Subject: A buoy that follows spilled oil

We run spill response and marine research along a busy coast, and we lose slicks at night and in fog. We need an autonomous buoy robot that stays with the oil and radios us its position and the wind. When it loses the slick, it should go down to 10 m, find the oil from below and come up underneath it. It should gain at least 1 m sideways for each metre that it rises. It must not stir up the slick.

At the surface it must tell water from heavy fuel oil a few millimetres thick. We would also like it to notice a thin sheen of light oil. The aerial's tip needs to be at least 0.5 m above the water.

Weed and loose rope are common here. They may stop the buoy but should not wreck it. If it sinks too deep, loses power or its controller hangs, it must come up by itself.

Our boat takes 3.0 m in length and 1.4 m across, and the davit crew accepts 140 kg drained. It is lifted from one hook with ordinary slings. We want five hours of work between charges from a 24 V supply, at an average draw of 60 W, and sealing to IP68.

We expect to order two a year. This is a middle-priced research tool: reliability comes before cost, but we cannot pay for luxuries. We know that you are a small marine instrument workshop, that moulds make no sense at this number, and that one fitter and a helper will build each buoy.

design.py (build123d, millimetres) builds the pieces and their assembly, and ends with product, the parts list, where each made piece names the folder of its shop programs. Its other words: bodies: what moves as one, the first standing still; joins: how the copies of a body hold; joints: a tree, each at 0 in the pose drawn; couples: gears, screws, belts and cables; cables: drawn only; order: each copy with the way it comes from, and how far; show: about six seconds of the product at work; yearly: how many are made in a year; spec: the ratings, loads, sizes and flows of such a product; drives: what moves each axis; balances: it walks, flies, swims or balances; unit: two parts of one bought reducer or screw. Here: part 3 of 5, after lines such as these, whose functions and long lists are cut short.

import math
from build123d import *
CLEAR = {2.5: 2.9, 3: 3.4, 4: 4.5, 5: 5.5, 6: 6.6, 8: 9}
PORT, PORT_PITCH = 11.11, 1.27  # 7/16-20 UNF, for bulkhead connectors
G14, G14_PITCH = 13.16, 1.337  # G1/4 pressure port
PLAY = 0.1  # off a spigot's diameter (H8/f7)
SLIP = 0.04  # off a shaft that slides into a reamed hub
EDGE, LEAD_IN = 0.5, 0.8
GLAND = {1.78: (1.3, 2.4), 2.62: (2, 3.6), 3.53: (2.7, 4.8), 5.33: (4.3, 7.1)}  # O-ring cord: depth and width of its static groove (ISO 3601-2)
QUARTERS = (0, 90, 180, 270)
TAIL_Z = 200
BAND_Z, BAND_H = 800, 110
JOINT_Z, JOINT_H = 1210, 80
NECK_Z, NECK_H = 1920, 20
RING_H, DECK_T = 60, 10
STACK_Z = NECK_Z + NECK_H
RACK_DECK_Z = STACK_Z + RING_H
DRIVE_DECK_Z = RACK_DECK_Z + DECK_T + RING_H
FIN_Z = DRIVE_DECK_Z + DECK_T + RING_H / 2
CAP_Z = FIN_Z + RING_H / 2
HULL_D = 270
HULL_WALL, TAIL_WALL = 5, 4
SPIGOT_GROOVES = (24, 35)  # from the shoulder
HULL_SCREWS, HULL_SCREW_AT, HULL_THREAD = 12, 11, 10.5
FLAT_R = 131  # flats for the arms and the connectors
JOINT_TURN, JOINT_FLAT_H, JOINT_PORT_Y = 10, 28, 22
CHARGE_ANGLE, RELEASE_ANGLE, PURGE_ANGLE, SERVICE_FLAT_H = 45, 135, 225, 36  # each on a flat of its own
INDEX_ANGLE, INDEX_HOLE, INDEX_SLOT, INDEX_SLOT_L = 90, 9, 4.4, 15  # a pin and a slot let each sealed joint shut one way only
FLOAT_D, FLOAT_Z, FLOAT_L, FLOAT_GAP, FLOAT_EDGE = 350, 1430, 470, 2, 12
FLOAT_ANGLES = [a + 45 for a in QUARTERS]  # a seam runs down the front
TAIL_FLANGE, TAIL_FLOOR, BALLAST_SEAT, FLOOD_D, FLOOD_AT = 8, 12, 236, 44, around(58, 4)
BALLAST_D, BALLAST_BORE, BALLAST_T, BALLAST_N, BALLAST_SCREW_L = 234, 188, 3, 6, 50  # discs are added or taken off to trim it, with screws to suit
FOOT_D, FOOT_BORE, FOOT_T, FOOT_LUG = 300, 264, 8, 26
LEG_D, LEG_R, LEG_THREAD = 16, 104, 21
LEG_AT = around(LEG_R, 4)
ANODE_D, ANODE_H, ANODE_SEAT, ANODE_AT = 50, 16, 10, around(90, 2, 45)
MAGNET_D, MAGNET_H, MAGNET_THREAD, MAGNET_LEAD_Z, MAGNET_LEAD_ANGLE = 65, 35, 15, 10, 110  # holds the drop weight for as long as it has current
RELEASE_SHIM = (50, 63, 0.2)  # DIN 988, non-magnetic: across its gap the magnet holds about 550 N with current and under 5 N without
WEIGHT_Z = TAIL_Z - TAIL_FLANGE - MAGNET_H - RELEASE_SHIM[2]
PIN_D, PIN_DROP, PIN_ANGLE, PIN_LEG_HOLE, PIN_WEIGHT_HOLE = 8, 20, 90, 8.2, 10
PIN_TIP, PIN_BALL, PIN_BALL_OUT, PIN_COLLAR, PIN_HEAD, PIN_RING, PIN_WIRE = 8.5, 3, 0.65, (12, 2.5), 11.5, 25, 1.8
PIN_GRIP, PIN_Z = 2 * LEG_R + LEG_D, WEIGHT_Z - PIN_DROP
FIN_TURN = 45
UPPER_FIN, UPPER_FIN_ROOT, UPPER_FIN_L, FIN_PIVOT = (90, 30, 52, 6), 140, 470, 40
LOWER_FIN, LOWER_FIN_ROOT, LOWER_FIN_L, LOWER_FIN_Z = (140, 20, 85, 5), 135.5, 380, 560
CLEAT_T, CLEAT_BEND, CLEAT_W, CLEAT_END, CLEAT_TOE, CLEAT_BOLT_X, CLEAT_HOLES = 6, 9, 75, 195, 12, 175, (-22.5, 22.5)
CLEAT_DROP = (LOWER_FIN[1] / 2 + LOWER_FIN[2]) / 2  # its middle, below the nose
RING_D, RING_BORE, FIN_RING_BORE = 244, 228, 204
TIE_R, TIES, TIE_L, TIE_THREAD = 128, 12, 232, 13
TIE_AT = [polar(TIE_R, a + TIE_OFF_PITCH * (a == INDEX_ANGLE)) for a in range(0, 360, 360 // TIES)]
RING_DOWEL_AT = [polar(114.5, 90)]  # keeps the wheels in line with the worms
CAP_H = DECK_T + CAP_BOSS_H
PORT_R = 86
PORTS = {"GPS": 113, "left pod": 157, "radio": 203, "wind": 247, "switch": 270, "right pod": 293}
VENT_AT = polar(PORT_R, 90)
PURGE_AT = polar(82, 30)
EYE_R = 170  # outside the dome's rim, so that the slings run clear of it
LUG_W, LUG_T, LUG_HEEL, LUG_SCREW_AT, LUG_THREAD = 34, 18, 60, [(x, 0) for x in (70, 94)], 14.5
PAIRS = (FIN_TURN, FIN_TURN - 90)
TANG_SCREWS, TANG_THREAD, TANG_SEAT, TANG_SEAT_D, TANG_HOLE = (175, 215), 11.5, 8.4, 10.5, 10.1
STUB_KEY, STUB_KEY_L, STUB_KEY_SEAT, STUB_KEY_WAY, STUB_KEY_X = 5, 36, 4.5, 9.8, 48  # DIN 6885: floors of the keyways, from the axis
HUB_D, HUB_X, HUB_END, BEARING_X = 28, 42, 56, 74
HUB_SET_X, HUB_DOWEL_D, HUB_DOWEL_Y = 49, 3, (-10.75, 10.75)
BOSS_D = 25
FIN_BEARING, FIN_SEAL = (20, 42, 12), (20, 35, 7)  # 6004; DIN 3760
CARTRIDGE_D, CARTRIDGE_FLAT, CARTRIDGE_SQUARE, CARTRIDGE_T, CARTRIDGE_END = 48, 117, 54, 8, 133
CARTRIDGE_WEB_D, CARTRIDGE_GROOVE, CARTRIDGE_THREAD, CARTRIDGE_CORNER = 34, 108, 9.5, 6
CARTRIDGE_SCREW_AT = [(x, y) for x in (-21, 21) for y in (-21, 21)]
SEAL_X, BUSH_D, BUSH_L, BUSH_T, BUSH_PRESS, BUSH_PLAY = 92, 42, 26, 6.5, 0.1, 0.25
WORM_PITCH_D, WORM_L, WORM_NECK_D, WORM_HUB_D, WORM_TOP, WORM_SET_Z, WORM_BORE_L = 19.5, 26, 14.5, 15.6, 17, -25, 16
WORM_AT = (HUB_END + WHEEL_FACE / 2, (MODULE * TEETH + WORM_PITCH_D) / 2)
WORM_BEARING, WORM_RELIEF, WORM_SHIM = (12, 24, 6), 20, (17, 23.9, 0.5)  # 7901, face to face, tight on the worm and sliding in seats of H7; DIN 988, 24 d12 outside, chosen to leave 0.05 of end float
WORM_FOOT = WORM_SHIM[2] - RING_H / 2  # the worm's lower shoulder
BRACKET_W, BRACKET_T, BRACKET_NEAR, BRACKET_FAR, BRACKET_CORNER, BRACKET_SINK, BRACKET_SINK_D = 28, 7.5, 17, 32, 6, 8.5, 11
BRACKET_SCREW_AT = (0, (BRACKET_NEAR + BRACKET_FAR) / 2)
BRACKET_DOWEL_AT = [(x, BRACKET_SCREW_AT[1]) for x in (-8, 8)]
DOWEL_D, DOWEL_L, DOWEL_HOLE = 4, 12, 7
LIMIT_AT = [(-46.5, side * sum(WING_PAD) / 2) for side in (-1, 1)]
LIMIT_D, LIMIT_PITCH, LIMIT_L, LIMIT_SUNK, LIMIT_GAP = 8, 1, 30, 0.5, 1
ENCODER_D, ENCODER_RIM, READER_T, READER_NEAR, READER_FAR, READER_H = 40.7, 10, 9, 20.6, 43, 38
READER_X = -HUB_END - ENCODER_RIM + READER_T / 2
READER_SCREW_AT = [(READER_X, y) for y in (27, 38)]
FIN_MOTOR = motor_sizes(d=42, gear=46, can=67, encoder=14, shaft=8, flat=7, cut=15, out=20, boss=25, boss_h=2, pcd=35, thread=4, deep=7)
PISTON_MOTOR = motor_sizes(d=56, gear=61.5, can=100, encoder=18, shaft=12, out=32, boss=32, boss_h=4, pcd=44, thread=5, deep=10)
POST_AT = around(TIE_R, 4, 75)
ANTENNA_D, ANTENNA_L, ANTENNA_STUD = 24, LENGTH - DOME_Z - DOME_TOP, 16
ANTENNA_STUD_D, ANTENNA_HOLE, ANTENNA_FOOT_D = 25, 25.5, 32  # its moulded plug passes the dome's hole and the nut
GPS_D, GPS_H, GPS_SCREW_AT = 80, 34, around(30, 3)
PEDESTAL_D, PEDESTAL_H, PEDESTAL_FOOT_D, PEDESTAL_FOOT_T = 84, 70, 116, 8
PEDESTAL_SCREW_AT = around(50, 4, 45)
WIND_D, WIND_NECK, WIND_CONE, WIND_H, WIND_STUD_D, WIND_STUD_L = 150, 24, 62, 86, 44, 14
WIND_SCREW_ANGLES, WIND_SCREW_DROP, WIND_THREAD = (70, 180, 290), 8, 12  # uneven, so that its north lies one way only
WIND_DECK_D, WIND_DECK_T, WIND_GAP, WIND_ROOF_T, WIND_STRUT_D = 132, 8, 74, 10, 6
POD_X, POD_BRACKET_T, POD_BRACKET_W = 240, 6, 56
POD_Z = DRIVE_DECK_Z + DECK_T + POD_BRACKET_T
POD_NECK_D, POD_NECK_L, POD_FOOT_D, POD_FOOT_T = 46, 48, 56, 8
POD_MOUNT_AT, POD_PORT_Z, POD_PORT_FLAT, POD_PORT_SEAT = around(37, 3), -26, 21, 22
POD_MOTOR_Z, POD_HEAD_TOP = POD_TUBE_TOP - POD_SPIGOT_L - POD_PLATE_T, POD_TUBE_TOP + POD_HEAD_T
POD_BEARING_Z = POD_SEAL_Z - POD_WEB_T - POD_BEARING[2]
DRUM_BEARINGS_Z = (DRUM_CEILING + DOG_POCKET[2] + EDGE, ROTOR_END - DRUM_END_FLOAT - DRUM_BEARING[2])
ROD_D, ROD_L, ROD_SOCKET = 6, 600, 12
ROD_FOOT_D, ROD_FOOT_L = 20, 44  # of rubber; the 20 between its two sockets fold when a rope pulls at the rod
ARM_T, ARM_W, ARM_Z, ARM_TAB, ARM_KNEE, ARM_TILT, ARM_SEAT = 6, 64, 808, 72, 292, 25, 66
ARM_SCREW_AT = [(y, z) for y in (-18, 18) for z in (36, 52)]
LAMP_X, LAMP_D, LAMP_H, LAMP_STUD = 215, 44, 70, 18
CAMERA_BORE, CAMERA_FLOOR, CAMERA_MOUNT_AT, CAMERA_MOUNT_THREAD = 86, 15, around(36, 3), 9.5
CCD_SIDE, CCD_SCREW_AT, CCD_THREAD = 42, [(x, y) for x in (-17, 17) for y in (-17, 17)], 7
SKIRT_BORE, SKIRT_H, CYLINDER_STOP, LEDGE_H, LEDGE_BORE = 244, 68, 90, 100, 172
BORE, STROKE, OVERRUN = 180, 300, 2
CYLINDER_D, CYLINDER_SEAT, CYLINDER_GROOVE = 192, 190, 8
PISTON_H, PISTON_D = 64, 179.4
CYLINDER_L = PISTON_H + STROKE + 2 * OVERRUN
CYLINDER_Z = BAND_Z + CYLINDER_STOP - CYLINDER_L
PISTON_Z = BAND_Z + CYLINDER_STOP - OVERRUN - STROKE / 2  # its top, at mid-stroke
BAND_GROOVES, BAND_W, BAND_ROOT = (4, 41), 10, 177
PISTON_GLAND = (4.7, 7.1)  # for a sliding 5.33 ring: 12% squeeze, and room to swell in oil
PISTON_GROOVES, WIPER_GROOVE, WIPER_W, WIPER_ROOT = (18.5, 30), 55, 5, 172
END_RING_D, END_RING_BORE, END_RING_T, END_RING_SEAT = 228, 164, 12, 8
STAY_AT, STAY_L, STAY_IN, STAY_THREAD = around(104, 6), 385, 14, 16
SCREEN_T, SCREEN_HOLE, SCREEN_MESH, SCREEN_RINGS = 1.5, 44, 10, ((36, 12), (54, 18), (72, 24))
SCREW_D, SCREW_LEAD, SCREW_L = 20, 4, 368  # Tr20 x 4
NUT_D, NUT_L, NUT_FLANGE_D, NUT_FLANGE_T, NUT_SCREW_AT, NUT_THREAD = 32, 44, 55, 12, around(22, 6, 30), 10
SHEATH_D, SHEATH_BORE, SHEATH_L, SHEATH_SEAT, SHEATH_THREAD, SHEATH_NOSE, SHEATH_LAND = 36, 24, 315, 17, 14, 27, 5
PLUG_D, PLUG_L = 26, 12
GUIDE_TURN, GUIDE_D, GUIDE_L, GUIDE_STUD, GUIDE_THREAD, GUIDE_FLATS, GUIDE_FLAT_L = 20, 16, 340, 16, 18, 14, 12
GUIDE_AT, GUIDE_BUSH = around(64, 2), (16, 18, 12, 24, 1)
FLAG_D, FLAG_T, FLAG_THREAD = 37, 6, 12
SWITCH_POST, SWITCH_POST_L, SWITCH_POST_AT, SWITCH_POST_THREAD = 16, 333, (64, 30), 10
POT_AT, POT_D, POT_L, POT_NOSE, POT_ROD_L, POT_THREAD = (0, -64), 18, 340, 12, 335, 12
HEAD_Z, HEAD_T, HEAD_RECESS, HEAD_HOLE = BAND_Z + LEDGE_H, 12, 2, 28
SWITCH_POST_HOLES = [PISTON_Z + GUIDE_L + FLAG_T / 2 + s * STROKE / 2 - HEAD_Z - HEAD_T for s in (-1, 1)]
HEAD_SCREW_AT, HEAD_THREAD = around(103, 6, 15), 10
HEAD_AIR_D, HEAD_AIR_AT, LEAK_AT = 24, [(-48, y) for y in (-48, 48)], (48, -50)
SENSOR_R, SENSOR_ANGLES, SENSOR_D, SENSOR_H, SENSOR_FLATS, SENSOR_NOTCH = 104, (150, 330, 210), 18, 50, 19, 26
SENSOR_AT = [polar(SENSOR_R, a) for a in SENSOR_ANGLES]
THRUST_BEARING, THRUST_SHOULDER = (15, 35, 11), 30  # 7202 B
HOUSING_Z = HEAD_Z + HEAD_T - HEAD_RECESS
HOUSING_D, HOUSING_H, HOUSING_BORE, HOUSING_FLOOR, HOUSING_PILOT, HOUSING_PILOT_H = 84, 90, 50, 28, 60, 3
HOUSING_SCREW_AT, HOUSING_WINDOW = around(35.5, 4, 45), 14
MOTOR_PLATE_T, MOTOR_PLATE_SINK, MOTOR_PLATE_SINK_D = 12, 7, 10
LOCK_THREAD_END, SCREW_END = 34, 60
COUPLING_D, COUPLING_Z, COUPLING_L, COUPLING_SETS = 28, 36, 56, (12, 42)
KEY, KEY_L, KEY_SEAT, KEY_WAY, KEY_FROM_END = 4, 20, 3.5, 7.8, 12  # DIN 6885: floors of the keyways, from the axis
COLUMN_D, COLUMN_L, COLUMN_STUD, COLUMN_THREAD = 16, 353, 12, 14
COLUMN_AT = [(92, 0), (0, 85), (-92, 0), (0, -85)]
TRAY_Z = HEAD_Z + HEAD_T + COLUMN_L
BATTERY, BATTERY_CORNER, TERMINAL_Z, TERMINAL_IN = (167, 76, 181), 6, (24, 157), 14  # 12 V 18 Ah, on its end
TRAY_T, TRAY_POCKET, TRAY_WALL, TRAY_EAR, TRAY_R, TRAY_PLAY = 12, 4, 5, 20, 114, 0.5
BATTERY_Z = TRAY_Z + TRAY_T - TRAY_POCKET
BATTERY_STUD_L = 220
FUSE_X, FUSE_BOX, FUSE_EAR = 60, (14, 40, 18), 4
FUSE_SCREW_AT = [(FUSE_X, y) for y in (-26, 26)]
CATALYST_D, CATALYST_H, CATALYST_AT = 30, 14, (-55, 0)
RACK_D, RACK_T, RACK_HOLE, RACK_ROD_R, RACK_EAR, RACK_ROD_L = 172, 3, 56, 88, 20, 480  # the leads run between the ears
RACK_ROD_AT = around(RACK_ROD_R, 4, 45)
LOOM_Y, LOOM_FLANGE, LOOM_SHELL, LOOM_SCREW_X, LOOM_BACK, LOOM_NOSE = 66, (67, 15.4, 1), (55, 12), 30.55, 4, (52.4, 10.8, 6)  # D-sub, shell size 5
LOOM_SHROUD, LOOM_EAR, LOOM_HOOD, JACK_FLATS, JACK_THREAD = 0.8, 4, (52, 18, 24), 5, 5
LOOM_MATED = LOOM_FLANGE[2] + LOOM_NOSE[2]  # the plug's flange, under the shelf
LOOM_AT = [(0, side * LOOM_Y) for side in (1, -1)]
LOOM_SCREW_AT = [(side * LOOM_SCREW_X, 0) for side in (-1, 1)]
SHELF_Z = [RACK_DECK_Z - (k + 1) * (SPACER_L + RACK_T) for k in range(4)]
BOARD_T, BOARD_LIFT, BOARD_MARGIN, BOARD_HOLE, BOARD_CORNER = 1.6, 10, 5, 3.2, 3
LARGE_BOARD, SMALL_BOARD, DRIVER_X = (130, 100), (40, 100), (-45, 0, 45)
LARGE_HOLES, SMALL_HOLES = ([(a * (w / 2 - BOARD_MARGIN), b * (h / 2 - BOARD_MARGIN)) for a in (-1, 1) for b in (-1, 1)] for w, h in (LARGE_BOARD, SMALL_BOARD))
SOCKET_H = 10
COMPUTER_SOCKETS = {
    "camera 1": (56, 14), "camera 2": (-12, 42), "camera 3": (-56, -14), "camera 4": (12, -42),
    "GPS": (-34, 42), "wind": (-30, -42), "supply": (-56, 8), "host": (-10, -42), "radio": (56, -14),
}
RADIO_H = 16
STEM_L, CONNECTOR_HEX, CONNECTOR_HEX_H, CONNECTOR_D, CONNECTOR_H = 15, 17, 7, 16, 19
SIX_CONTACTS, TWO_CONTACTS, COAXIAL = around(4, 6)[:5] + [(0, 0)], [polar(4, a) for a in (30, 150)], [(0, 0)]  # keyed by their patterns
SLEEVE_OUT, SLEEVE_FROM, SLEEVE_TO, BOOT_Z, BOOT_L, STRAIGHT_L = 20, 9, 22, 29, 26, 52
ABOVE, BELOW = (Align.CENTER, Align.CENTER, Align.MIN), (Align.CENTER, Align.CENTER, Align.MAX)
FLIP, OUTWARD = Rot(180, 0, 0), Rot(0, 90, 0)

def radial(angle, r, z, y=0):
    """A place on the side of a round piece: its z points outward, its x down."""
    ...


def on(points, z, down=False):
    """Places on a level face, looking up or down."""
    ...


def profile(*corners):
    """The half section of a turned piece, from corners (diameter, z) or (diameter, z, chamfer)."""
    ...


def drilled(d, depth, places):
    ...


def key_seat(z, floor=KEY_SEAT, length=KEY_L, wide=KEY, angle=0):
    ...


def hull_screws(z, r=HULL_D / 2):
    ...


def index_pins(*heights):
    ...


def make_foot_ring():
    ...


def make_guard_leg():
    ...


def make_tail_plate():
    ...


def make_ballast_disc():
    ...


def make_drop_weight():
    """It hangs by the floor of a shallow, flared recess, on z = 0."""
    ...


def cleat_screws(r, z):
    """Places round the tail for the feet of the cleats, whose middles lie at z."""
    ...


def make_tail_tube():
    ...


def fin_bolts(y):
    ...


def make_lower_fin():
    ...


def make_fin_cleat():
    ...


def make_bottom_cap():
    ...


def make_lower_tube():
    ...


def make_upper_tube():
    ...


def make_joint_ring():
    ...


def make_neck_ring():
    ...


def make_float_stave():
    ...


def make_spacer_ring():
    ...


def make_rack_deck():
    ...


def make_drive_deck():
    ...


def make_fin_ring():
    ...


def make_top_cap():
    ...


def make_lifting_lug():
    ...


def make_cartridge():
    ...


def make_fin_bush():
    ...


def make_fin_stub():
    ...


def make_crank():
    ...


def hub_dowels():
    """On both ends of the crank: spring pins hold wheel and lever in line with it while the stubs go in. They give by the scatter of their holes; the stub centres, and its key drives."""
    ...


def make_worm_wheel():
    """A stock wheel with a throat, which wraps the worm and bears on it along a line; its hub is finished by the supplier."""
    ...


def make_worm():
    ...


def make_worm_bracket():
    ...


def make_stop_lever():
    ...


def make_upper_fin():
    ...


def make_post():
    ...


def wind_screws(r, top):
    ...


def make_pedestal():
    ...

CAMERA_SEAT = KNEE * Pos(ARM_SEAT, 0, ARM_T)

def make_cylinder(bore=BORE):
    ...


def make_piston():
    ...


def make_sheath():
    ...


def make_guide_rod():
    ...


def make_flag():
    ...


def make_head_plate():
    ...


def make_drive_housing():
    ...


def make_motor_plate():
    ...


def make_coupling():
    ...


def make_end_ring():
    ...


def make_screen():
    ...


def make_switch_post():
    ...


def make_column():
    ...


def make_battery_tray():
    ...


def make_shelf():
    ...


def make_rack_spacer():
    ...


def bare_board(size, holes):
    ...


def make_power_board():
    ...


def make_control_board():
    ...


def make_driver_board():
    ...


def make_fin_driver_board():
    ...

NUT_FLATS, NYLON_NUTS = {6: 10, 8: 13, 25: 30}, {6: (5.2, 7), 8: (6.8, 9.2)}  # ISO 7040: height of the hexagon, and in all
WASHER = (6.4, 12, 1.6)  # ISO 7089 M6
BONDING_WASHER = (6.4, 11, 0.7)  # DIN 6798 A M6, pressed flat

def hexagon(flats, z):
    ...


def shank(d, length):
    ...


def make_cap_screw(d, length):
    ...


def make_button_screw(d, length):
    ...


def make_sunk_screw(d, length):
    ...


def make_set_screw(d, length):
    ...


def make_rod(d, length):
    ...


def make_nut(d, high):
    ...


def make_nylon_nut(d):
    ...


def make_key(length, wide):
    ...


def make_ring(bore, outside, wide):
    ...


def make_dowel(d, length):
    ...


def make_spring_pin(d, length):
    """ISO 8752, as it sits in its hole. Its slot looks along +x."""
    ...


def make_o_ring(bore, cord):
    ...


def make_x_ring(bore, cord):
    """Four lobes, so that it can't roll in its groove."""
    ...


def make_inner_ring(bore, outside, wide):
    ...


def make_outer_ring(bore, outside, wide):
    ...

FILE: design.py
def make_angular_inner_ring(bore, outside, wide):
    """Of an angular contact bearing. Its high shoulder, at z = 0, passes thrust on to the outer ring."""
    land, shoulder = (bore + share * (outside - bore) for share in (0.32, 0.5))
    with BuildPart() as ring:
        revolve(profile((bore, 0, 0.3), (shoulder, 0), (shoulder, wide / 2), (land, wide / 2), (land, wide), (bore, wide, 0.3)))
    return ring.part


def make_angular_outer_ring(bore, outside, wide):
    """Its high shoulder lies at the other face, which bears on the housing."""
    shoulder, land = (bore + share * (outside - bore) + 0.2 for share in (0.32, 0.5))
    step = wide / 2 + 0.1
    with BuildPart() as ring:
        revolve(profile((land, 0), (outside, 0, 0.3), (outside, wide, 0.3), (shoulder, wide), (shoulder, step), (land, step)))
    return ring.part


def make_shaft_seal(bore, outside, wide):
    """DIN 3760: its open side, with the sprung lip, looks along +z."""
    room = outside - bore
    case = [(0.93, 0), (1, 0.1), (1, 0.9), (0.93, 1), (0.76, 1), (0.72, 0.95), (0.72, 0.28)]
    lip = [(0.3, 0.28), (0.25, 0.42), (0.4, 0.6), (0.4, 0.8), (0.3, 0.95), (0.23, 0.95), (0, 0.72), (0.205, 0.28), (0.22, 0)]
    with BuildPart() as seal:
        revolve(profile(*[(bore + a * room, b * wide) for a, b in case], *[(bore + 2 * a * wide, b * wide) for a, b in lip]))
    return seal.part


def make_guide_bush():
    shaft, outside, length, flange, thick = GUIDE_BUSH
    bore = shaft + 0.06  # E10, once it is pressed in
    with BuildPart() as bush:
        revolve(profile((bore, thick - length), (outside, thick - length, 0.4), (outside, 0), (flange, 0), (flange, thick), (bore, thick)))
    return bush.part


def make_standoff():
    with BuildPart() as standoff:
        extrude(hexagon(5.5, 0), BOARD_LIFT)
        Cylinder(1.5, 6, align=BELOW)
        drilled(3, 7, [Pos(0, 0, BOARD_LIFT)])
    return standoff.part


def make_jack_post():
    with BuildPart() as post:
        extrude(Rot(0, 0, 30) * hexagon(JACK_FLATS, 0), LOOM_NOSE[2])
        Cylinder(1.5, LOOM_FLANGE[2] + RACK_T, align=BELOW)
        drilled(3, JACK_THREAD, [Pos(0, 0, LOOM_NOSE[2])])
    return post.part


def make_launch_pin():
    """A detent pin: its collar lies on z = 0, and a sprung ball stands out past its grip."""
    shaft, (collar, thick) = PIN_D - SLIP, PIN_COLLAR
    with BuildPart() as pin:
        revolve(profile((0, -PIN_GRIP - PIN_TIP), (shaft, -PIN_GRIP - PIN_TIP, 1), (shaft, 0), (collar, 0), (collar, thick, 0.3), (PIN_D, thick), (PIN_D, PIN_HEAD, LEAD_IN), (0, PIN_HEAD)))
        with Locations((PIN_D / 2 + PIN_BALL_OUT - PIN_BALL / 2, 0, -PIN_GRIP - PIN_BALL / 2)):
            Sphere(PIN_BALL / 2)
        with Locations(Location((0, 0, PIN_HEAD - PIN_D / 2 + PIN_RING / 2), (90, 0, 0))):
            Torus((PIN_RING - PIN_WIRE) / 2, PIN_WIRE / 2)
    return pin.part


def make_eye_bolt():
    """DIN 580, M10."""
    with BuildPart() as bolt:
        revolve(profile(*shank(10, 17), (25, 0), (25, 3.6), (5.6, 8), (0, 8)))
        with Locations(Location((0, 0, 22.5), (90, 0, 0))):
            Torus(17.5, 5)
    return bolt.part


def make_lock_nut():
    """GUK 15 x 1, with a nylon ring."""
    with BuildPart() as nut:
        revolve(profile((15, 0), (21, 0), (24, 1), (24, 6), (21, 8.6), (15, 8.6)))
        with PolarLocations(12, 4):
            Box(3, 4, 8.6, align=ABOVE, mode=Mode.SUBTRACT)
    return nut.part


# Bought units


def make_gearbox(motor):
    with BuildPart() as box:
        revolve(profile((0, -motor["gear"]), (motor["d"], -motor["gear"], 0.4), (motor["d"], 0, 0.4), (motor["boss"], 0), (motor["boss"], motor["boss_h"]), (0, motor["boss_h"])))
        drilled(motor["thread"], motor["deep"], on(motor["holes"], 0))
        drilled(motor["shaft"] + 0.2, motor["deep"] + motor["boss_h"], [Pos(0, 0, motor["boss_h"])])
    return box.part


def make_motor(motor):
    d, back = 0.97 * motor["d"], -motor["gear"] - motor["can"]
    with BuildPart() as can:
        revolve(profile((0, back), (d, back, 1), (d, -motor["gear"]), (0, -motor["gear"])))
        if motor["encoder"]:
            with Locations((0, 0, back)):
                Cylinder(0.45 * d, motor["encoder"], align=BELOW)
        with Locations((0, 0, -motor["long"])):
            Box(14, 5, 4, align=BELOW)  # keyed socket
    return can.part


def make_motor_shaft(motor):
    with BuildPart() as shaft:
        revolve(profile((0, -motor["deep"]), (motor["shaft"] - SLIP / 2, -motor["deep"]), (motor["shaft"] - SLIP / 2, motor["out"], 0.4), (0, motor["out"])))
        if "flat" in motor:
            with Locations((motor["flat"], 0, motor["out"])):
                Box(motor["shaft"], motor["shaft"], motor["cut"], align=BELOW, mode=Mode.SUBTRACT)
        else:
            extrude(key_seat(motor["out"] - KEY_FROM_END), KEY, mode=Mode.SUBTRACT)
    return shaft.part


def make_lead_screw():
    journal, end = THRUST_BEARING[0], PISTON_MOTOR["shaft"] - SLIP / 2
    with BuildPart() as screw:
        revolve(profile((0, -SCREW_L), (SCREW_D - PLAY, -SCREW_L, 2), (SCREW_D - PLAY, 0), (journal, 0), (journal, LOCK_THREAD_END, EDGE), (end, LOCK_THREAD_END), (end, SCREW_END, EDGE), (0, SCREW_END)))
        extrude(key_seat(SCREW_END - KEY_FROM_END), KEY, mode=Mode.SUBTRACT)
    return screw.part


def make_lead_nut():
    with BuildPart() as nut:
        revolve(profile((SCREW_D, -NUT_L, 1), (NUT_D, -NUT_L, 1), (NUT_D, -NUT_FLANGE_T), (NUT_FLANGE_D, -NUT_FLANGE_T), (NUT_FLANGE_D, 0, EDGE), (SCREW_D, 0, 1)))
        drilled(CLEAR[5], NUT_FLANGE_T, on(NUT_SCREW_AT, 0))
    return nut.part


def make_screw_plug():
    with BuildPart() as plug:
        revolve(profile(*shank(PLUG_D, PLUG_L), (PLUG_D + 6, 0), (PLUG_D + 6, 4, EDGE), (0, 4)))
        extrude(hexagon(12, 4), -8, mode=Mode.SUBTRACT)
    return plug.part


def make_wiper():
    with BuildPart() as wiper:
        revolve(profile((WIPER_ROOT, 0), (PISTON_D - 1, 0), (BORE + 0.2, 0.2), (BORE + 0.2, 0.8), (PISTON_D - 1, 3), (PISTON_D - 1, WIPER_W), (WIPER_ROOT, WIPER_W)))
    return wiper.part


def make_potentiometer():
    with BuildPart() as body:
        revolve(profile((5.2, -10), (POT_NOSE, -10, EDGE), (POT_NOSE, 0), (POT_D, 0), (POT_D, POT_L, 1), (0, POT_L), (0, POT_L - 20), (5.2, POT_L - 20)))
    return body.part


def make_potentiometer_rod():
    with BuildPart() as rod:
        revolve(profile(*shank(5, 10), (5, POT_ROD_L), (0, POT_ROD_L)))
        extrude(hexagon(8, 0), 4)
    return rod.part


def make_limit_switch():
    """A threaded barrel with its sensing face on z = 0."""
    with BuildPart() as switch:
        revolve(profile((0, 0), (LIMIT_D, 0, EDGE), (LIMIT_D, LIMIT_L, EDGE), (0, LIMIT_L)))
    return switch.part


def make_encoder_reader():
    with BuildPart() as reader:
        with Locations((READER_X, (READER_NEAR + READER_FAR) / 2, 0)):
            Box(READER_T, READER_FAR - READER_NEAR, READER_H, align=ABOVE)
        fillet(reader.edges().filter_by(Axis.Z), 1.5)
        drilled(CLEAR[3], READER_H, on(READER_SCREW_AT, READER_H))
    return reader.part


def make_probe():
    """A transmitter or pressure switch with a G1/4 end and its seal."""
    with BuildPart() as probe:
        revolve(profile(*shank(G14, 12), (SENSOR_D, 0), (SENSOR_D, SENSOR_H - 8, 1), (10, SENSOR_H - 8), (10, SENSOR_H), (0, SENSOR_H)))
        extrude(hexagon(SENSOR_FLATS, 0), 10)
    return probe.part


def make_leak_probe():
    with BuildPart() as probe:
        with Locations((6, 0, 0)):
            Box(24, 12, 5, align=ABOVE)
        drilled(CLEAR[3], 5, [Pos(0, 0, 5)])
    return probe.part


def make_battery():
    deep, wide, high = BATTERY
    with BuildPart() as battery:
        with BuildSketch():
            RectangleRounded(deep, wide, BATTERY_CORNER)
        extrude(amount=high)
        with Locations(*[radial(0, deep / 2 - TERMINAL_IN, z, 12) for z in TERMINAL_Z]):
            Box(24, 24, TERMINAL_IN, align=ABOVE, mode=Mode.SUBTRACT)
            Cylinder(6, 8, align=ABOVE)
    return battery.part


def make_fuse_holder():
    with BuildPart() as holder:
        with BuildSketch():
            with Locations((FUSE_X, 0)):
                SlotCenterToCenter(2 * FUSE_SCREW_AT[1][1], FUSE_BOX[0], rotation=90)
        extrude(amount=FUSE_EAR)
        with Locations((FUSE_X, 0, 0)):
            Box(*FUSE_BOX, align=ABOVE)
        drilled(CLEAR[3], FUSE_EAR, on(FUSE_SCREW_AT, FUSE_EAR))
    return holder.part


def make_loom_socket():
    """Its flange lies under the shelf, on z = 0; its back stands in the slot, and its nose looks down."""
    with BuildPart() as socket:
        Box(*LOOM_FLANGE, align=BELOW)
        with BuildSketch():
            RectangleRounded(*LOOM_SHELL, 3)
        extrude(amount=LOOM_BACK)
        with BuildSketch():
            RectangleRounded(*LOOM_NOSE[:2], 3)
        extrude(amount=-LOOM_MATED)
        drilled(CLEAR[3], LOOM_FLANGE[2], on(LOOM_SCREW_AT, 0))
    return socket.part

def make_loom_plug():
    """Right home: its shroud takes the whole of the socket's nose, and its ears lie on the jack posts."""
    with BuildPart() as plug:
        with Locations((0, 0, -LOOM_MATED)):
            Box(*LOOM_FLANGE[:2], LOOM_EAR, align=BELOW)
        with BuildSketch(Plane.XY.offset(-LOOM_MATED)):
            RectangleRounded(*LOOM_HOOD[:2], 3)
        extrude(amount=-LOOM_HOOD[2])
        with BuildSketch(Plane.XY.offset(-LOOM_MATED)):
            RectangleRounded(LOOM_NOSE[0] + 2 * LOOM_SHROUD, LOOM_NOSE[1] + 2 * LOOM_SHROUD, 3 + LOOM_SHROUD)
            RectangleRounded(*LOOM_NOSE[:2], 3, mode=Mode.SUBTRACT)
        extrude(amount=LOOM_NOSE[2])
        drilled(CLEAR[3], LOOM_EAR, on(LOOM_SCREW_AT, -LOOM_MATED))
    return plug.part


def make_computer():
    with BuildPart() as computer:
        add(bare_board(LARGE_BOARD, LARGE_HOLES))
        with Locations((0, 0, BOARD_T)):
            Box(84, 64, 8, align=ABOVE)  # processor and frame grabber under a heat sink
            with GridLocations(8, 1, 10, 1):
                Box(2, 64, 22, align=ABOVE)
            with Locations(*COMPUTER_SOCKETS.values()):
                Box(11, 9, SOCKET_H, align=ABOVE)
    return computer.part


def make_radio():
    with BuildPart() as radio:
        add(bare_board(SMALL_BOARD, SMALL_HOLES))
        with Locations((0, 0, BOARD_T)):
            Box(SMALL_BOARD[0] - 8, SMALL_BOARD[1] - 24, RADIO_H, align=ABOVE)
        with Locations((0, 20, BOARD_T + RADIO_H / 2)):
            Box(SMALL_BOARD[0], 9, 7)  # sockets for the antenna and the data lead
    return radio.part


def make_connector(contacts):
    with BuildPart() as connector:
        revolve(profile(*shank(PORT, STEM_L), (CONNECTOR_D, 0), (CONNECTOR_D, CONNECTOR_H, EDGE), (0, CONNECTOR_H)))
        extrude(hexagon(CONNECTOR_HEX, 0), CONNECTOR_HEX_H)
        drilled(1.6, 8, on(contacts, CONNECTOR_H))
    return connector.part


def locking_sleeve():
    return [(0, CONNECTOR_H), (CONNECTOR_D, CONNECTOR_H), (CONNECTOR_D, SLEEVE_FROM), (SLEEVE_OUT, SLEEVE_FROM, EDGE), (SLEEVE_OUT, SLEEVE_TO, 1), (14, SLEEVE_TO)]


def make_angled_plug():
    with BuildPart() as plug:
        revolve(profile(*locking_sleeve(), (14, BOOT_Z + 7, 2), (0, BOOT_Z + 7)))
        with Locations(radial(0, 0, BOOT_Z)):
            Cone(6, 4.5, BOOT_L, align=ABOVE)
    return plug.part


def make_straight_plug():
    with BuildPart() as plug:
        revolve(profile(*locking_sleeve(), (14, 36), (9, STRAIGHT_L), (0, STRAIGHT_L)))
    return plug.part


def make_blanking_plug():
    with BuildPart() as plug:
        revolve(profile(*locking_sleeve(), (14, BOOT_Z, 2), (0, BOOT_Z)))
    return plug.part


def make_bulkhead_fitting(d, high):
    """The main switch with its knob, or the relief valve."""
    with BuildPart() as fitting:
        revolve(profile(*shank(PORT, STEM_L), (PORT, CONNECTOR_HEX_H + 2), (d, CONNECTOR_HEX_H + 2, 1), (d, high, 2), (0, high)))
        extrude(hexagon(CONNECTOR_HEX, 0), CONNECTOR_HEX_H)
    return fitting.part


def make_antenna():
    with BuildPart() as antenna:
        revolve(profile(*shank(ANTENNA_STUD_D, ANTENNA_STUD), (ANTENNA_FOOT_D, 0), (ANTENNA_FOOT_D, 8, 1), (ANTENNA_D, 8), (ANTENNA_D, ANTENNA_L, 2), (0, ANTENNA_L)))
    return antenna.part


def make_gps():
    with BuildPart() as gps:
        Cylinder(GPS_D / 2, GPS_H, align=ABOVE)
        fillet(gps.edges().sort_by(Axis.Z)[-1], 12)
        drilled(4, 10, on(GPS_SCREW_AT, 0, down=True))
    return gps.part


def make_wind_sensor():
    with BuildPart() as body:
        revolve(profile(*shank(WIND_STUD_D - 2 * PLAY, WIND_STUD_L), (PEDESTAL_D, 0), (PEDESTAL_D, WIND_NECK), (WIND_D, WIND_CONE), (WIND_D, WIND_H, 2), (0, WIND_H)))
        fillet([e for e in body.edges().filter_by(GeomType.CIRCLE) if abs(e.center().Z - WIND_NECK) < 0.01 or abs(e.center().Z - WIND_CONE) < 0.01], 14)
        drilled(5, WIND_THREAD, wind_screws(WIND_STUD_D / 2, 0))
    return body.part


def make_wind_head():
    with BuildPart() as head:
        revolve(profile((0, 0), (WIND_DECK_D, 0), (WIND_DECK_D, WIND_DECK_T, 3), (0, WIND_DECK_T)))
        with Locations((0, 0, WIND_DECK_T)):
            with PolarLocations(WIND_DECK_D / 2 - 7, 4, 30):
                Cylinder(WIND_STRUT_D / 2, WIND_GAP, align=ABOVE)
            with PolarLocations(32, 4, 75):  # transducers
                Cone(11, 8, 5, align=ABOVE)
        with Locations((0, 0, WIND_DECK_T + WIND_GAP)):
            Cylinder(WIND_DECK_D / 2, WIND_ROOF_T, align=ABOVE)
    return head.part


def make_ccd_camera():
    with BuildPart() as camera:
        add(bare_board((CCD_SIDE, CCD_SIDE), CCD_SCREW_AT))
        revolve(profile((0, BOARD_T), (26, BOARD_T), (26, 12), (22, 12), (22, 24), (30, 26), (30, 32), (24, 32), (20, 30), (0, 30)))
    return camera.part


def make_lamp():
    with BuildPart() as lamp:
        revolve(profile(*shank(8, LAMP_STUD), (LAMP_D - 6, 0, 1), (LAMP_D - 6, LAMP_H - 22), (LAMP_D, LAMP_H - 18), (LAMP_D, LAMP_H, 1), (LAMP_D - 10, LAMP_H), (LAMP_D - 10, LAMP_H - 3), (0, LAMP_H - 3)))
        with Locations(radial(90, 0, 14)):
            Cylinder(6, LAMP_D / 2 + 10, align=ABOVE)  # gland
    return lamp.part


def make_rod_foot():
    """A rubber bar, drilled from below for the target's rod."""
    with BuildPart() as foot:
        Cylinder(ROD_FOOT_D / 2, ROD_FOOT_L, align=ABOVE)
        drilled(ROD_D + PLAY, ROD_SOCKET, [FLIP])
    return foot.part


def make_anode():
    with BuildPart() as anode:
        revolve(profile((CLEAR[6], 0), (ANODE_D, 0), (ANODE_D, ANODE_H, 5), (14, ANODE_H), (14, ANODE_SEAT), (CLEAR[6], ANODE_SEAT)))
    return anode.part


def make_release_magnet():
    """Its back lies on z = 0, its pole face looks down."""
    with BuildPart() as magnet:
        revolve(profile((0, -MAGNET_H), (MAGNET_D, -MAGNET_H, 1), (MAGNET_D, 0, 1), (0, 0)))
        drilled(8, MAGNET_THREAD, [Location()])
        with Locations(radial(0, 0, -MAGNET_LEAD_Z) * Pos(0, 0, MAGNET_D / 4)):
            Cylinder(5, MAGNET_D / 4 + 10, align=ABOVE)  # gland
    return magnet.part


def up(z):
    return Pos(0, 0, z)


def spin(angle):
    return Rot(0, 0, angle)


def gland_middle(cord):
    return GLAND[cord][1] / 2


# Frames of the units
DECK_TOP, CAP_TOP = DRIVE_DECK_Z + DECK_T, CAP_Z + CAP_H
RINGS_Z = [STACK_Z + RING_H / 2 + k * (RING_H + DECK_T) for k in range(3)]
STUB_ANGLES = [a + half for a in PAIRS for half in (0, 180)]
PAIR = [up(FIN_Z) * spin(a) for a in PAIRS]
STUB = [radial(a, 0, FIN_Z) for a in STUB_ANGLES]
WORM = [pair * Pos(*WORM_AT) for pair in PAIR]
FIN_DRIVE = [worm * up(DRIVE_DECK_Z - FIN_Z) for worm in WORM]
POD = [spin(a) * Pos(POD_X, 0, POD_Z) for a in (180, 0)]
POD_DRIVE = [pod * up(POD_MOTOR_Z) for pod in POD]
POD_PORT = [pod * radial(180, POD_PORT_FLAT, POD_PORT_Z) for pod in POD]
ROD_FOOT = [pod * up(ROD_SOCKET - POD_NECK_L - ROD_FOOT_L) for pod in POD]
TARGET = [foot * up(ROD_SOCKET - ROD_L) for foot in ROD_FOOT]
ARM = [spin(a) * up(ARM_Z) for a in QUARTERS]
CAMERA = [arm * CAMERA_SEAT for arm in ARM]
LAMP = [arm * Pos(LAMP_X, 0, ARM_T) for arm in ARM]
GUIDE = spin(GUIDE_TURN)
PISTON = GUIDE * up(PISTON_Z)
HEAD = GUIDE * up(HEAD_Z + HEAD_T)
HOUSING = GUIDE * up(HOUSING_Z) * spin(90)  # its windows look between the guide rods
PISTON_DRIVE = HOUSING * up(HOUSING_H + MOTOR_PLATE_T) * FLIP
KEYS = [HOUSING * radial(0, KEY_SEAT, SCREW_END - KEY_FROM_END), PISTON_DRIVE * radial(0, KEY_SEAT, PISTON_MOTOR["out"] - KEY_FROM_END)]
PISTON_LIMIT = [HEAD * Pos(*GUIDE_AT[0]) * radial(90, FLAG_D / 2 + LIMIT_GAP, z) for z in SWITCH_POST_HOLES]
FIN_LIMIT = [pair * Pos(x, y, DECK_TOP - LIMIT_SUNK - FIN_Z) * FLIP for pair in PAIR for x, y in LIMIT_AT]
LIMIT_NUTS = [switch * up(DECK_T - LIMIT_SUNK) for switch in FIN_LIMIT] + [HEAD * Pos(*SWITCH_POST_AT) * radial(90, SWITCH_POST / 2, z) for z in SWITCH_POST_HOLES]
BATTERIES = [Pos(0, BATTERY[1] / 2, BATTERY_Z), Pos(0, -BATTERY[1] / 2, BATTERY_Z + BATTERY[2]) * FLIP]
LOOM = on(LOOM_AT, SHELF_Z[-1])
UPPER_TRAY_Z = BATTERY_Z + BATTERY[2] + TRAY_T - TRAY_POCKET
COMPUTER, CONTROL, DRIVERS, POWER = [up(z + RACK_T + BOARD_LIFT) for z in SHELF_Z]
DRIVER = [DRIVERS * Pos(x, 0) for x in DRIVER_X]
RADIO = up(SHELF_Z[0] - BOARD_LIFT) * FLIP
CCD = [camera * up(CAMERA_FLOOR + BOARD_LIFT) for camera in CAMERA]
BOARD_SEATS = [board * Pos(x, y) for boards, holes in (([COMPUTER, CONTROL, POWER], LARGE_HOLES), (DRIVER + [RADIO], SMALL_HOLES), (CCD, CCD_SCREW_AT)) for board in boards for x, y in holes]
CAP_PORT = {name: spin(a) * Pos(PORT_R, 0, CAP_TOP) for name, a in PORTS.items()}
CAMERA_PORT, LAMP_PORT = ([radial(JOINT_TURN + a, FLAT_R, JOINT_Z + JOINT_H / 2, y) for a in QUARTERS] for y in (-JOINT_PORT_Y, JOINT_PORT_Y))
CHARGE_PORT, RELEASE_PORT, PURGE_PORT = (radial(JOINT_TURN + a, FLAT_R, JOINT_Z + JOINT_H / 2) for a in (CHARGE_ANGLE, RELEASE_ANGLE, PURGE_ANGLE))
CAP_PLUGS = [CAP_PORT["left pod"], CAP_PORT["right pod"] * spin(60), CAP_PORT["wind"] * spin(180)]
POD_PLUGS = [port * spin(90) for port in POD_PORT]
CAMERA_PLUGS = [camera * FLIP * spin(180) for camera in CAMERA]
ANGLED_PLUGS = CAP_PLUGS + CAMERA_PORT + LAMP_PORT + POD_PLUGS + CAMERA_PLUGS + [RELEASE_PORT]
CONNECTORS = [CAP_PORT["GPS"]] + ANGLED_PLUGS
HULL_JOINTS_Z = [BAND_Z + BAND_H + HULL_SCREW_AT, JOINT_Z - HULL_SCREW_AT, JOINT_Z + JOINT_H + HULL_SCREW_AT, NECK_Z - HULL_SCREW_AT, BAND_Z - HULL_SCREW_AT, TAIL_Z + HULL_SCREW_AT]
BONDED = 3  # this screw of each joint, at the rear, has a serrated washer that bites through the paint
BONDING_PLACES = [hull_screws(z)[BONDED] for z in HULL_JOINTS_Z]
HULL_SCREW_PLACES = [p * up(BONDING_WASHER[2] * (k == BONDED)) for z in HULL_JOINTS_Z for k, p in enumerate(hull_screws(z))]
INDEX_PINS = [pin * up(-INDEX_HOLE) for pin in index_pins(*HULL_JOINTS_Z[:4])]
CRANKS = [PAIR[0], PAIR[1] * FLIP]
LUGS = [spin(a) * up(CAP_TOP) for a in (0, 180)]
MAGNET = up(TAIL_Z - TAIL_FLANGE) * spin(MAGNET_LEAD_ANGLE)
LAUNCH_PIN = radial(PIN_ANGLE, LEG_R + LEG_D / 2, PIN_Z)
ARM_SCREW_PLACES = [arm * radial(0, FLAT_R + ARM_T, z, y) for arm in ARM for y, z in ARM_SCREW_AT]
LOWER_FINS = [spin(FIN_TURN + a) * Pos(LOWER_FIN_ROOT, 0, LOWER_FIN_Z) for a in QUARTERS]
UPPER_FINS = [spin(a) * Pos(UPPER_FIN_ROOT, 0, FIN_Z) for a in STUB_ANGLES]
CLEATS = [fin * Pos(-LOWER_FIN_ROOT, side * LOWER_FIN[1] / 2, -CLEAT_DROP) * Rot(-90 * side, 0, 0) for fin in LOWER_FINS for side in (1, -1)]
FIN_BOLTS, FIN_NUTS = ([fin * bolt * turn for fin in LOWER_FINS for bolt in fin_bolts(side * (LOWER_FIN[1] / 2 + CLEAT_T))] for side, turn in ((1, Location()), (-1, FLIP)))
NUT_SEAT = math.sqrt((HULL_D / 2 - TAIL_WALL) ** 2 - (NUT_FLATS[6] / 2) ** 2)  # a nut's face on the inside of the tail
CLEAT_SCREWS, CLEAT_NUTS = ([spin(FIN_TURN) * p * turn for p in cleat_screws(r, LOWER_FIN_Z - CLEAT_DROP)] for r, turn in ((HULL_D / 2 + CLEAT_T, Location()), (NUT_SEAT, FLIP)))
PEDESTAL = up(CAP_TOP) * spin(PORTS["wind"])
BALLAST_Z = TAIL_Z - TAIL_FLANGE + TAIL_FLOOR
SCREEN_Z = CYLINDER_Z - END_RING_T - SCREEN_T
WIND_Z = CAP_TOP + PEDESTAL_H
WIND_SCREWS = [PEDESTAL * p for p in wind_screws(PEDESTAL_D / 2, PEDESTAL_H)]

if __name__ == "__main__":
    def each(piece, places):
        return [place * piece for place in places]

    def within(frames, places):
        return [frame * place for frame in frames for place in places]

    def set_screw_on(motor, length, z=0):
        """Where a set screw stands with its tip on a motor shaft's flat."""
        return radial(0, motor["flat"] - motor["shaft"] / 2 + length, z)

    hull_seal_z = [z + way * (g + gland_middle(5.33)) for z, way in ((BAND_Z + BAND_H, 1), (JOINT_Z, -1), (JOINT_Z + JOINT_H, 1), (NECK_Z, -1)) for g in SPIGOT_GROOVES]
    rebate = RING_H / 2 - GLAND[3.53][0] / 2
    worm_bearings = within(WORM, [up(WORM_FOOT) * FLIP, up(WORM_TOP)])
    thrust_bearings = [HOUSING * up(k * THRUST_BEARING[2]) for k in range(2)]
    pod_bearings = within(POD, [up(POD_BEARING_Z)])
    drum_bearings = within(POD, list(map(up, DRUM_BEARINGS_Z)))
    nut_m6, nut_m8, dowel = make_nylon_nut(6), make_nylon_nut(8), make_dowel(DOWEL_D, DOWEL_L)

    assembly = Compound(children=[
        up(BAND_Z) * make_bottom_cap(),  # Bottom cap-1
        up(BAND_Z + BAND_H) * make_lower_tube(),  # Lower tube-1
        up(JOINT_Z) * spin(JOINT_TURN) * make_joint_ring(),  # Joint ring-1
        up(JOINT_Z + JOINT_H) * make_upper_tube(),  # Upper tube-1
        up(NECK_Z) * make_neck_ring(),  # Neck ring-1
        *each(make_o_ring(251, 5.33), map(up, hull_seal_z)),  # Hull seal
        *each(make_button_screw(6, 12), HULL_SCREW_PLACES),  # Hull screw
        *each(make_ring(*BONDING_WASHER), BONDING_PLACES),  # Bonding washer
        *each(dowel, INDEX_PINS),  # Index pin
        *each(make_screw_plug(), [PURGE_PORT, Pos(*PURGE_AT, CAP_TOP)]),  # Purge plug
        *each(make_float_stave(), [up(FLOAT_Z) * spin(a) for a in FLOAT_ANGLES]),  # Float stave

        up(TAIL_Z) * spin(FIN_TURN) * make_tail_tube(),  # Tail tube-1
        *each(make_lower_fin(), LOWER_FINS),  # Lower fin
        *each(make_fin_cleat(), CLEATS),  # Fin cleat
        *each(make_cap_screw(6, 20), CLEAT_SCREWS),  # Cleat screw
        *each(nut_m6, CLEAT_NUTS),  # Cleat nut
        *each(make_cap_screw(6, 40), FIN_BOLTS),  # Fin bolt
        *each(nut_m6, FIN_NUTS),  # Fin nut
        up(TAIL_Z) * make_tail_plate(),  # Tail plate-1
        *each(make_ballast_disc(), [up(BALLAST_Z + k * BALLAST_T) for k in range(BALLAST_N)]),  # Ballast disc
        *each(make_cap_screw(8, BALLAST_SCREW_L), on(LEG_AT, BALLAST_Z + BALLAST_N * BALLAST_T)),  # Ballast screw
        *each(make_guard_leg(), on(LEG_AT, FOOT_T)),  # Guard leg
        Location() * make_foot_ring(),  # Foot ring-1
        *each(make_sunk_screw(8, 25), on(LEG_AT, 0, down=True)),  # Foot screw
        *each(make_anode(), on(ANODE_AT, TAIL_Z - TAIL_FLANGE, down=True)),  # Anode
        *each(make_cap_screw(6, 20), on(ANODE_AT, TAIL_Z - TAIL_FLANGE - ANODE_SEAT, down=True)),  # Anode screw
        MAGNET * make_release_magnet(),  # Release magnet-1
        up(BALLAST_Z) * make_cap_screw(8, 25),  # Magnet screw-1
        up(WEIGHT_Z) * make_ring(*RELEASE_SHIM),  # Release shim-1
        up(WEIGHT_Z) * make_drop_weight(),  # Drop weight-1
        LAUNCH_PIN * make_launch_pin(),  # Launch pin-1

        up(CYLINDER_Z) * make_cylinder(),  # Cylinder-1
        up(CYLINDER_Z + CYLINDER_L - CYLINDER_GROOVE - gland_middle(2.62)) * make_o_ring(185.4, 2.62),  # Cylinder seal-1
        up(CYLINDER_Z) * make_end_ring(),  # End ring-1
        up(SCREEN_Z) * make_screen(),  # Screen-1
        *each(make_rod(8, STAY_L), on(STAY_AT, BAND_Z + SKIRT_H + STAY_IN - STAY_L, down=True)),  # Cylinder stay
        *each(nut_m8, on(STAY_AT, SCREEN_Z, down=True)),  # Stay nut
        PISTON * make_piston(),  # Piston-1
        *each(make_x_ring(170, 5.33), [PISTON * up(-z - PISTON_GLAND[1] / 2) for z in PISTON_GROOVES]),  # Piston seal
        *each(make_ring(BAND_ROOT, BORE - PLAY, BAND_W - 0.3), [PISTON * up(-z - BAND_W) for z in BAND_GROOVES]),  # Guide band
        PISTON * up(-WIPER_GROOVE - WIPER_W) * make_wiper(),  # Wiper-1
        PISTON * up(SHEATH_SEAT - PISTON_H) * make_sheath(),  # Sheath-1
        PISTON * up(SHEATH_SEAT - PISTON_H - GLAND[2.62][0] / 2) * make_o_ring(SHEATH_NOSE, 2.62),  # Sheath seal-1
        PISTON * up(SHEATH_SEAT - PISTON_H - SHEATH_L) * FLIP * make_screw_plug(),  # Sheath plug-1
        PISTON * make_lead_nut(),  # Lead nut-1
        *each(make_cap_screw(5, 20), within([PISTON], on(NUT_SCREW_AT, 0))),  # Nut screw
        *each(make_guide_rod(), within([PISTON], on(GUIDE_AT, 0))),  # Guide rod
        *each(make_flag(), within([PISTON], on(GUIDE_AT, GUIDE_L))),  # Flag
        *each(make_cap_screw(6, 16), within([PISTON], on(GUIDE_AT, GUIDE_L + FLAG_T))),  # Flag screw
        up(HEAD_Z) * make_head_plate(),  # Head plate-1
        *each(make_cap_screw(6, 20), on(HEAD_SCREW_AT, HEAD_Z + HEAD_T)),  # Head screw
        *each(make_guide_bush(), within([HEAD], on(GUIDE_AT, 0))),  # Guide bush
        HOUSING * make_lead_screw(),  # Lead screw-1
        *each(make_inner_ring(*THRUST_BEARING), thrust_bearings),  # Thrust bearing inner
        *each(make_outer_ring(*THRUST_BEARING), thrust_bearings),  # Thrust bearing outer
        HOUSING * up(2 * THRUST_BEARING[2]) * make_lock_nut(),  # Lock nut-1
        HOUSING * make_drive_housing(),  # Drive housing-1
        HOUSING * up(COUPLING_Z) * make_coupling(),  # Coupling-1
        *each(make_key(KEY_L, KEY), KEYS),  # Key
        *each(make_set_screw(5, 6), [HOUSING * radial(0, KEY_SEAT + KEY + 6, COUPLING_Z + z) for z in COUPLING_SETS]),  # Coupling screw
        HOUSING * up(HOUSING_H) * make_motor_plate(),  # Motor plate-1
        *each(make_cap_screw(6, 110), within([HOUSING], on(HOUSING_SCREW_AT, HOUSING_H + MOTOR_PLATE_T))),  # Housing screw
        PISTON_DRIVE * make_gearbox(PISTON_MOTOR),  # Piston gearbox-1
        PISTON_DRIVE * make_motor(PISTON_MOTOR),  # Piston motor-1
        PISTON_DRIVE * make_motor_shaft(PISTON_MOTOR),  # Piston motor shaft-1
        *each(make_cap_screw(5, 16), within([PISTON_DRIVE], on(PISTON_MOTOR["holes"], MOTOR_PLATE_T + HOUSING_PILOT_H - MOTOR_PLATE_SINK))),  # Piston motor screw
        HEAD * Pos(*POT_AT) * make_potentiometer(),  # Potentiometer-1
        PISTON * Pos(*POT_AT) * make_potentiometer_rod(),  # Potentiometer rod-1
        HEAD * Pos(*SWITCH_POST_AT) * make_switch_post(),  # Switch post-1
        HEAD * Pos(*SWITCH_POST_AT, -HEAD_T) * FLIP * make_cap_screw(6, 20),  # Switch post screw-1
        *each(make_limit_switch(), FIN_LIMIT + PISTON_LIMIT),  # Limit switch
        *each(make_nut(LIMIT_D, 4), LIMIT_NUTS),  # Limit nut
        Pos(*SENSOR_AT[0], HEAD_Z) * make_probe(),  # Depth sensor-1
        Pos(*SENSOR_AT[1], HEAD_Z) * make_probe(),  # Temperature sensor-1
        Pos(*SENSOR_AT[2], HEAD_Z) * make_probe(),  # Depth switch-1
        HEAD * Pos(*LEAK_AT) * make_leak_probe(),  # Leak probe-1
        HEAD * Pos(*LEAK_AT, 5) * make_cap_screw(3, 12),  # Leak probe screw-1

        *each(make_column(), on(COLUMN_AT, HEAD_Z + HEAD_T)),  # Column
        *each(make_battery_tray(), [up(TRAY_Z), up(UPPER_TRAY_Z) * FLIP]),  # Battery tray
        *each(make_battery(), BATTERIES),  # Battery
        *each(make_rod(6, BATTERY_STUD_L), on(COLUMN_AT, TRAY_Z - COLUMN_THREAD + 2 + BATTERY_STUD_L)),  # Battery stud
        *each(nut_m6, on(COLUMN_AT, TRAY_Z + TRAY_T) + on(COLUMN_AT, UPPER_TRAY_Z)),  # Battery nut
        up(UPPER_TRAY_Z) * make_fuse_holder(),  # Battery fuse-1
        *each(make_cap_screw(3, 10), on(FUSE_SCREW_AT, UPPER_TRAY_Z + FUSE_EAR)),  # Fuse screw
        Pos(*CATALYST_AT, UPPER_TRAY_Z) * make_ring(CLEAR[3], CATALYST_D, CATALYST_H),  # Catalyst-1
        Pos(*CATALYST_AT, UPPER_TRAY_Z + CATALYST_H) * make_cap_screw(3, 20),  # Catalyst screw-1

        *each(make_spacer_ring(), map(up, RINGS_Z[:2])),  # Spacer ring
        *each(make_o_ring(RING_BORE, 3.53), [up(z + s * rebate) for z in RINGS_Z[:2] for s in (-1, 1)]),  # Spacer seal
        up(RACK_DECK_Z) * make_rack_deck(),  # Rack deck-1
        *each(make_rod(6, RACK_ROD_L), on(RACK_ROD_AT, RACK_DECK_Z + DECK_T + 9)),  # Rack rod
        *each(make_rack_spacer(), [p for z in SHELF_Z for p in on(RACK_ROD_AT, z + RACK_T)]),  # Rack spacer
        *each(make_shelf(), map(up, SHELF_Z)),  # Shelf
        *each(nut_m6, on(RACK_ROD_AT, RACK_DECK_Z + DECK_T) + on(RACK_ROD_AT, SHELF_Z[-1], down=True)),  # Rack nut
        COMPUTER * make_computer(),  # Computer-1
        CONTROL * make_control_board(),  # Control board-1
        POWER * make_power_board(),  # Power board-1
        DRIVER[1] * make_driver_board(),  # Driver board-1
        *each(make_fin_driver_board(), DRIVER[::2]),  # Fin driver board
        LOOM[0] * make_loom_socket(),  # Signal socket-1
        LOOM[0] * make_loom_plug(),  # Signal plug-1
        LOOM[1] * make_loom_socket(),  # Power socket-1
        LOOM[1] * make_loom_plug(),  # Power plug-1
        *each(make_jack_post(), within(LOOM, on(LOOM_SCREW_AT, -LOOM_FLANGE[2], down=True))),  # Socket screw
        *each(make_cap_screw(3, 8), within(LOOM, on(LOOM_SCREW_AT, -LOOM_MATED - LOOM_EAR, down=True))),  # Plug screw
        RADIO * make_radio(),  # Radio modem-1
        *each(make_standoff(), within(BOARD_SEATS, [up(-BOARD_LIFT)])),  # Standoff
        *each(make_cap_screw(3, 6), within(BOARD_SEATS, [up(BOARD_T)])),  # Board screw

        up(DRIVE_DECK_Z) * make_drive_deck(),  # Drive deck-1
        *each(make_gearbox(FIN_MOTOR), FIN_DRIVE),  # Fin gearbox
        *each(make_motor(FIN_MOTOR), FIN_DRIVE),  # Fin motor
        *each(make_motor_shaft(FIN_MOTOR), FIN_DRIVE),  # Fin motor shaft
        *each(make_cap_screw(4, 16), within(FIN_DRIVE, on(FIN_MOTOR["holes"], DECK_T))),  # Fin motor screw
        *each(make_worm(), WORM),  # Worm
        *each(make_set_screw(4, 5), within(WORM, [set_screw_on(FIN_MOTOR, 5, WORM_SET_Z)])),  # Worm screw
        *each(make_angular_inner_ring(*WORM_BEARING), worm_bearings),  # Worm bearing inner
        *each(make_angular_outer_ring(*WORM_BEARING), worm_bearings),  # Worm bearing outer
        *each(make_ring(*WORM_SHIM), within(FIN_DRIVE, [up(DECK_T - WORM_BEARING[2])])),  # Worm shim
        *each(make_worm_bracket(), within(FIN_DRIVE, [up(DECK_T)])),  # Worm bracket
        *each(dowel, within(FIN_DRIVE, on(BRACKET_DOWEL_AT, DECK_T - DOWEL_L / 2))),  # Bracket dowel

        *each(make_cap_screw(6, 55), within(WORM, on([BRACKET_SCREW_AT], WORM_TOP + BRACKET_T - BRACKET_SINK))),  # Bracket screw
        Pos(*RING_DOWEL_AT[0], DECK_TOP - DOWEL_L / 2) * dowel,  # Ring dowel-1
        up(FIN_Z) * spin(FIN_TURN) * make_fin_ring(),  # Fin ring-1
        *each(make_o_ring(FIN_RING_BORE, 3.53), [up(FIN_Z + s * rebate) for s in (-1, 1)]),  # Fin ring seal
        *each(make_cartridge(), STUB),  # Cartridge
        *each(make_o_ring(43.4, 2.62), within(STUB, [up(CARTRIDGE_GROOVE + gland_middle(2.62))])),  # Cartridge seal
        *each(make_cap_screw(4, 16), within(STUB, on(CARTRIDGE_SCREW_AT, CARTRIDGE_FLAT + CARTRIDGE_T))),  # Cartridge screw
        *each(make_inner_ring(*FIN_BEARING), within(STUB, [up(BEARING_X)])),  # Fin bearing inner
        *each(make_outer_ring(*FIN_BEARING), within(STUB, [up(BEARING_X)])),  # Fin bearing outer
        *each(make_shaft_seal(*FIN_SEAL), within(STUB, [up(SEAL_X), up(SEAL_X + FIN_SEAL[2])])),  # Stub seal
        *each(make_fin_bush(), within(STUB, [up(CARTRIDGE_END)])),  # Fin bush
        *each(make_fin_stub(), STUB),  # Fin stub
        *each(make_crank(), CRANKS),  # Crank
        *each(make_worm_wheel(), STUB[::2]),  # Worm wheel
        *each(make_stop_lever(), STUB[1::2]),  # Stop lever
        *each(make_spring_pin(HUB_DOWEL_D, DOWEL_L), within(within(CRANKS, hub_dowels()), [up(-DOWEL_L / 2)])),  # Hub dowel
        *each(make_key(STUB_KEY_L, STUB_KEY), within(STUB, [radial(180, STUB_KEY_SEAT, STUB_KEY_X)])),  # Stub key
        *each(make_set_screw(4, 5), within(STUB[::2], [radial(180, STUB_KEY_SEAT + STUB_KEY + 5, HUB_SET_X)])),  # Wheel screw
        *each(make_ring(BOSS_D, ENCODER_D, ENCODER_RIM), within(STUB[1::2], [up(HUB_END)])),  # Encoder ring
        *each(make_encoder_reader(), within(PAIR, [up(-RING_H / 2)])),  # Encoder reader
        *each(make_cap_screw(3, 45), within(PAIR, on(READER_SCREW_AT, READER_H - RING_H / 2))),  # Reader screw
        *each(make_upper_fin(), UPPER_FINS),  # Upper fin
        *each(make_cap_screw(6, 10), within(STUB, [radial(180, TANG_SEAT, z) for z in TANG_SCREWS])),  # Fin screw

        up(CAP_Z) * make_top_cap(),  # Top cap-1
        *each(make_rod(6, TIE_L), on(TIE_AT, STACK_Z - TIE_THREAD + 2 + TIE_L)),  # Tie rod
        *each(make_ring(*WASHER), on(TIE_AT, CAP_Z + DECK_T)),  # Tie washer
        *each(nut_m6, on(TIE_AT, CAP_Z + DECK_T + WASHER[2])),  # Tie nut
        *each(make_lifting_lug(), LUGS),  # Lifting lug
        *each(make_cap_screw(8, 30), within(LUGS, on(LUG_SCREW_AT, LUG_T))),  # Lug screw
        *each(make_eye_bolt(), within(LUGS, [Pos(EYE_R, 0, LUG_T) * spin(90)])),  # Lifting eye
        CAP_PORT["switch"] * make_bulkhead_fitting(22, 24),  # Main switch-1
        Pos(*VENT_AT, CAP_TOP) * make_bulkhead_fitting(16, 22),  # Relief valve-1
        *each(make_connector(SIX_CONTACTS), CONNECTORS),  # Connector
        CAP_PORT["radio"] * make_connector(COAXIAL),  # Antenna connector-1
        CAP_PORT["radio"] * make_straight_plug(),  # Antenna plug-1
        CAP_PORT["GPS"] * make_straight_plug(),  # Straight plug-1
        *each(make_angled_plug(), ANGLED_PLUGS),  # Angled plug
        CHARGE_PORT * make_connector(TWO_CONTACTS),  # Charge connector-1
        CHARGE_PORT * make_blanking_plug(),  # Blanking plug-1
        PEDESTAL * make_pedestal(),  # Pedestal-1
        *each(make_cap_screw(5, 16), within([PEDESTAL], on(PEDESTAL_SCREW_AT, PEDESTAL_FOOT_T))),  # Pedestal screw
        PEDESTAL * up(PEDESTAL_H) * make_wind_sensor(),  # Wind sensor-1
        *each(make_sunk_screw(5, 30), WIND_SCREWS),  # Wind screw
        up(WIND_Z + WIND_H) * make_wind_head(),  # Wind sensor head-1
        *each(make_post(), on(POST_AT, CAP_Z + DECK_T)),  # Post
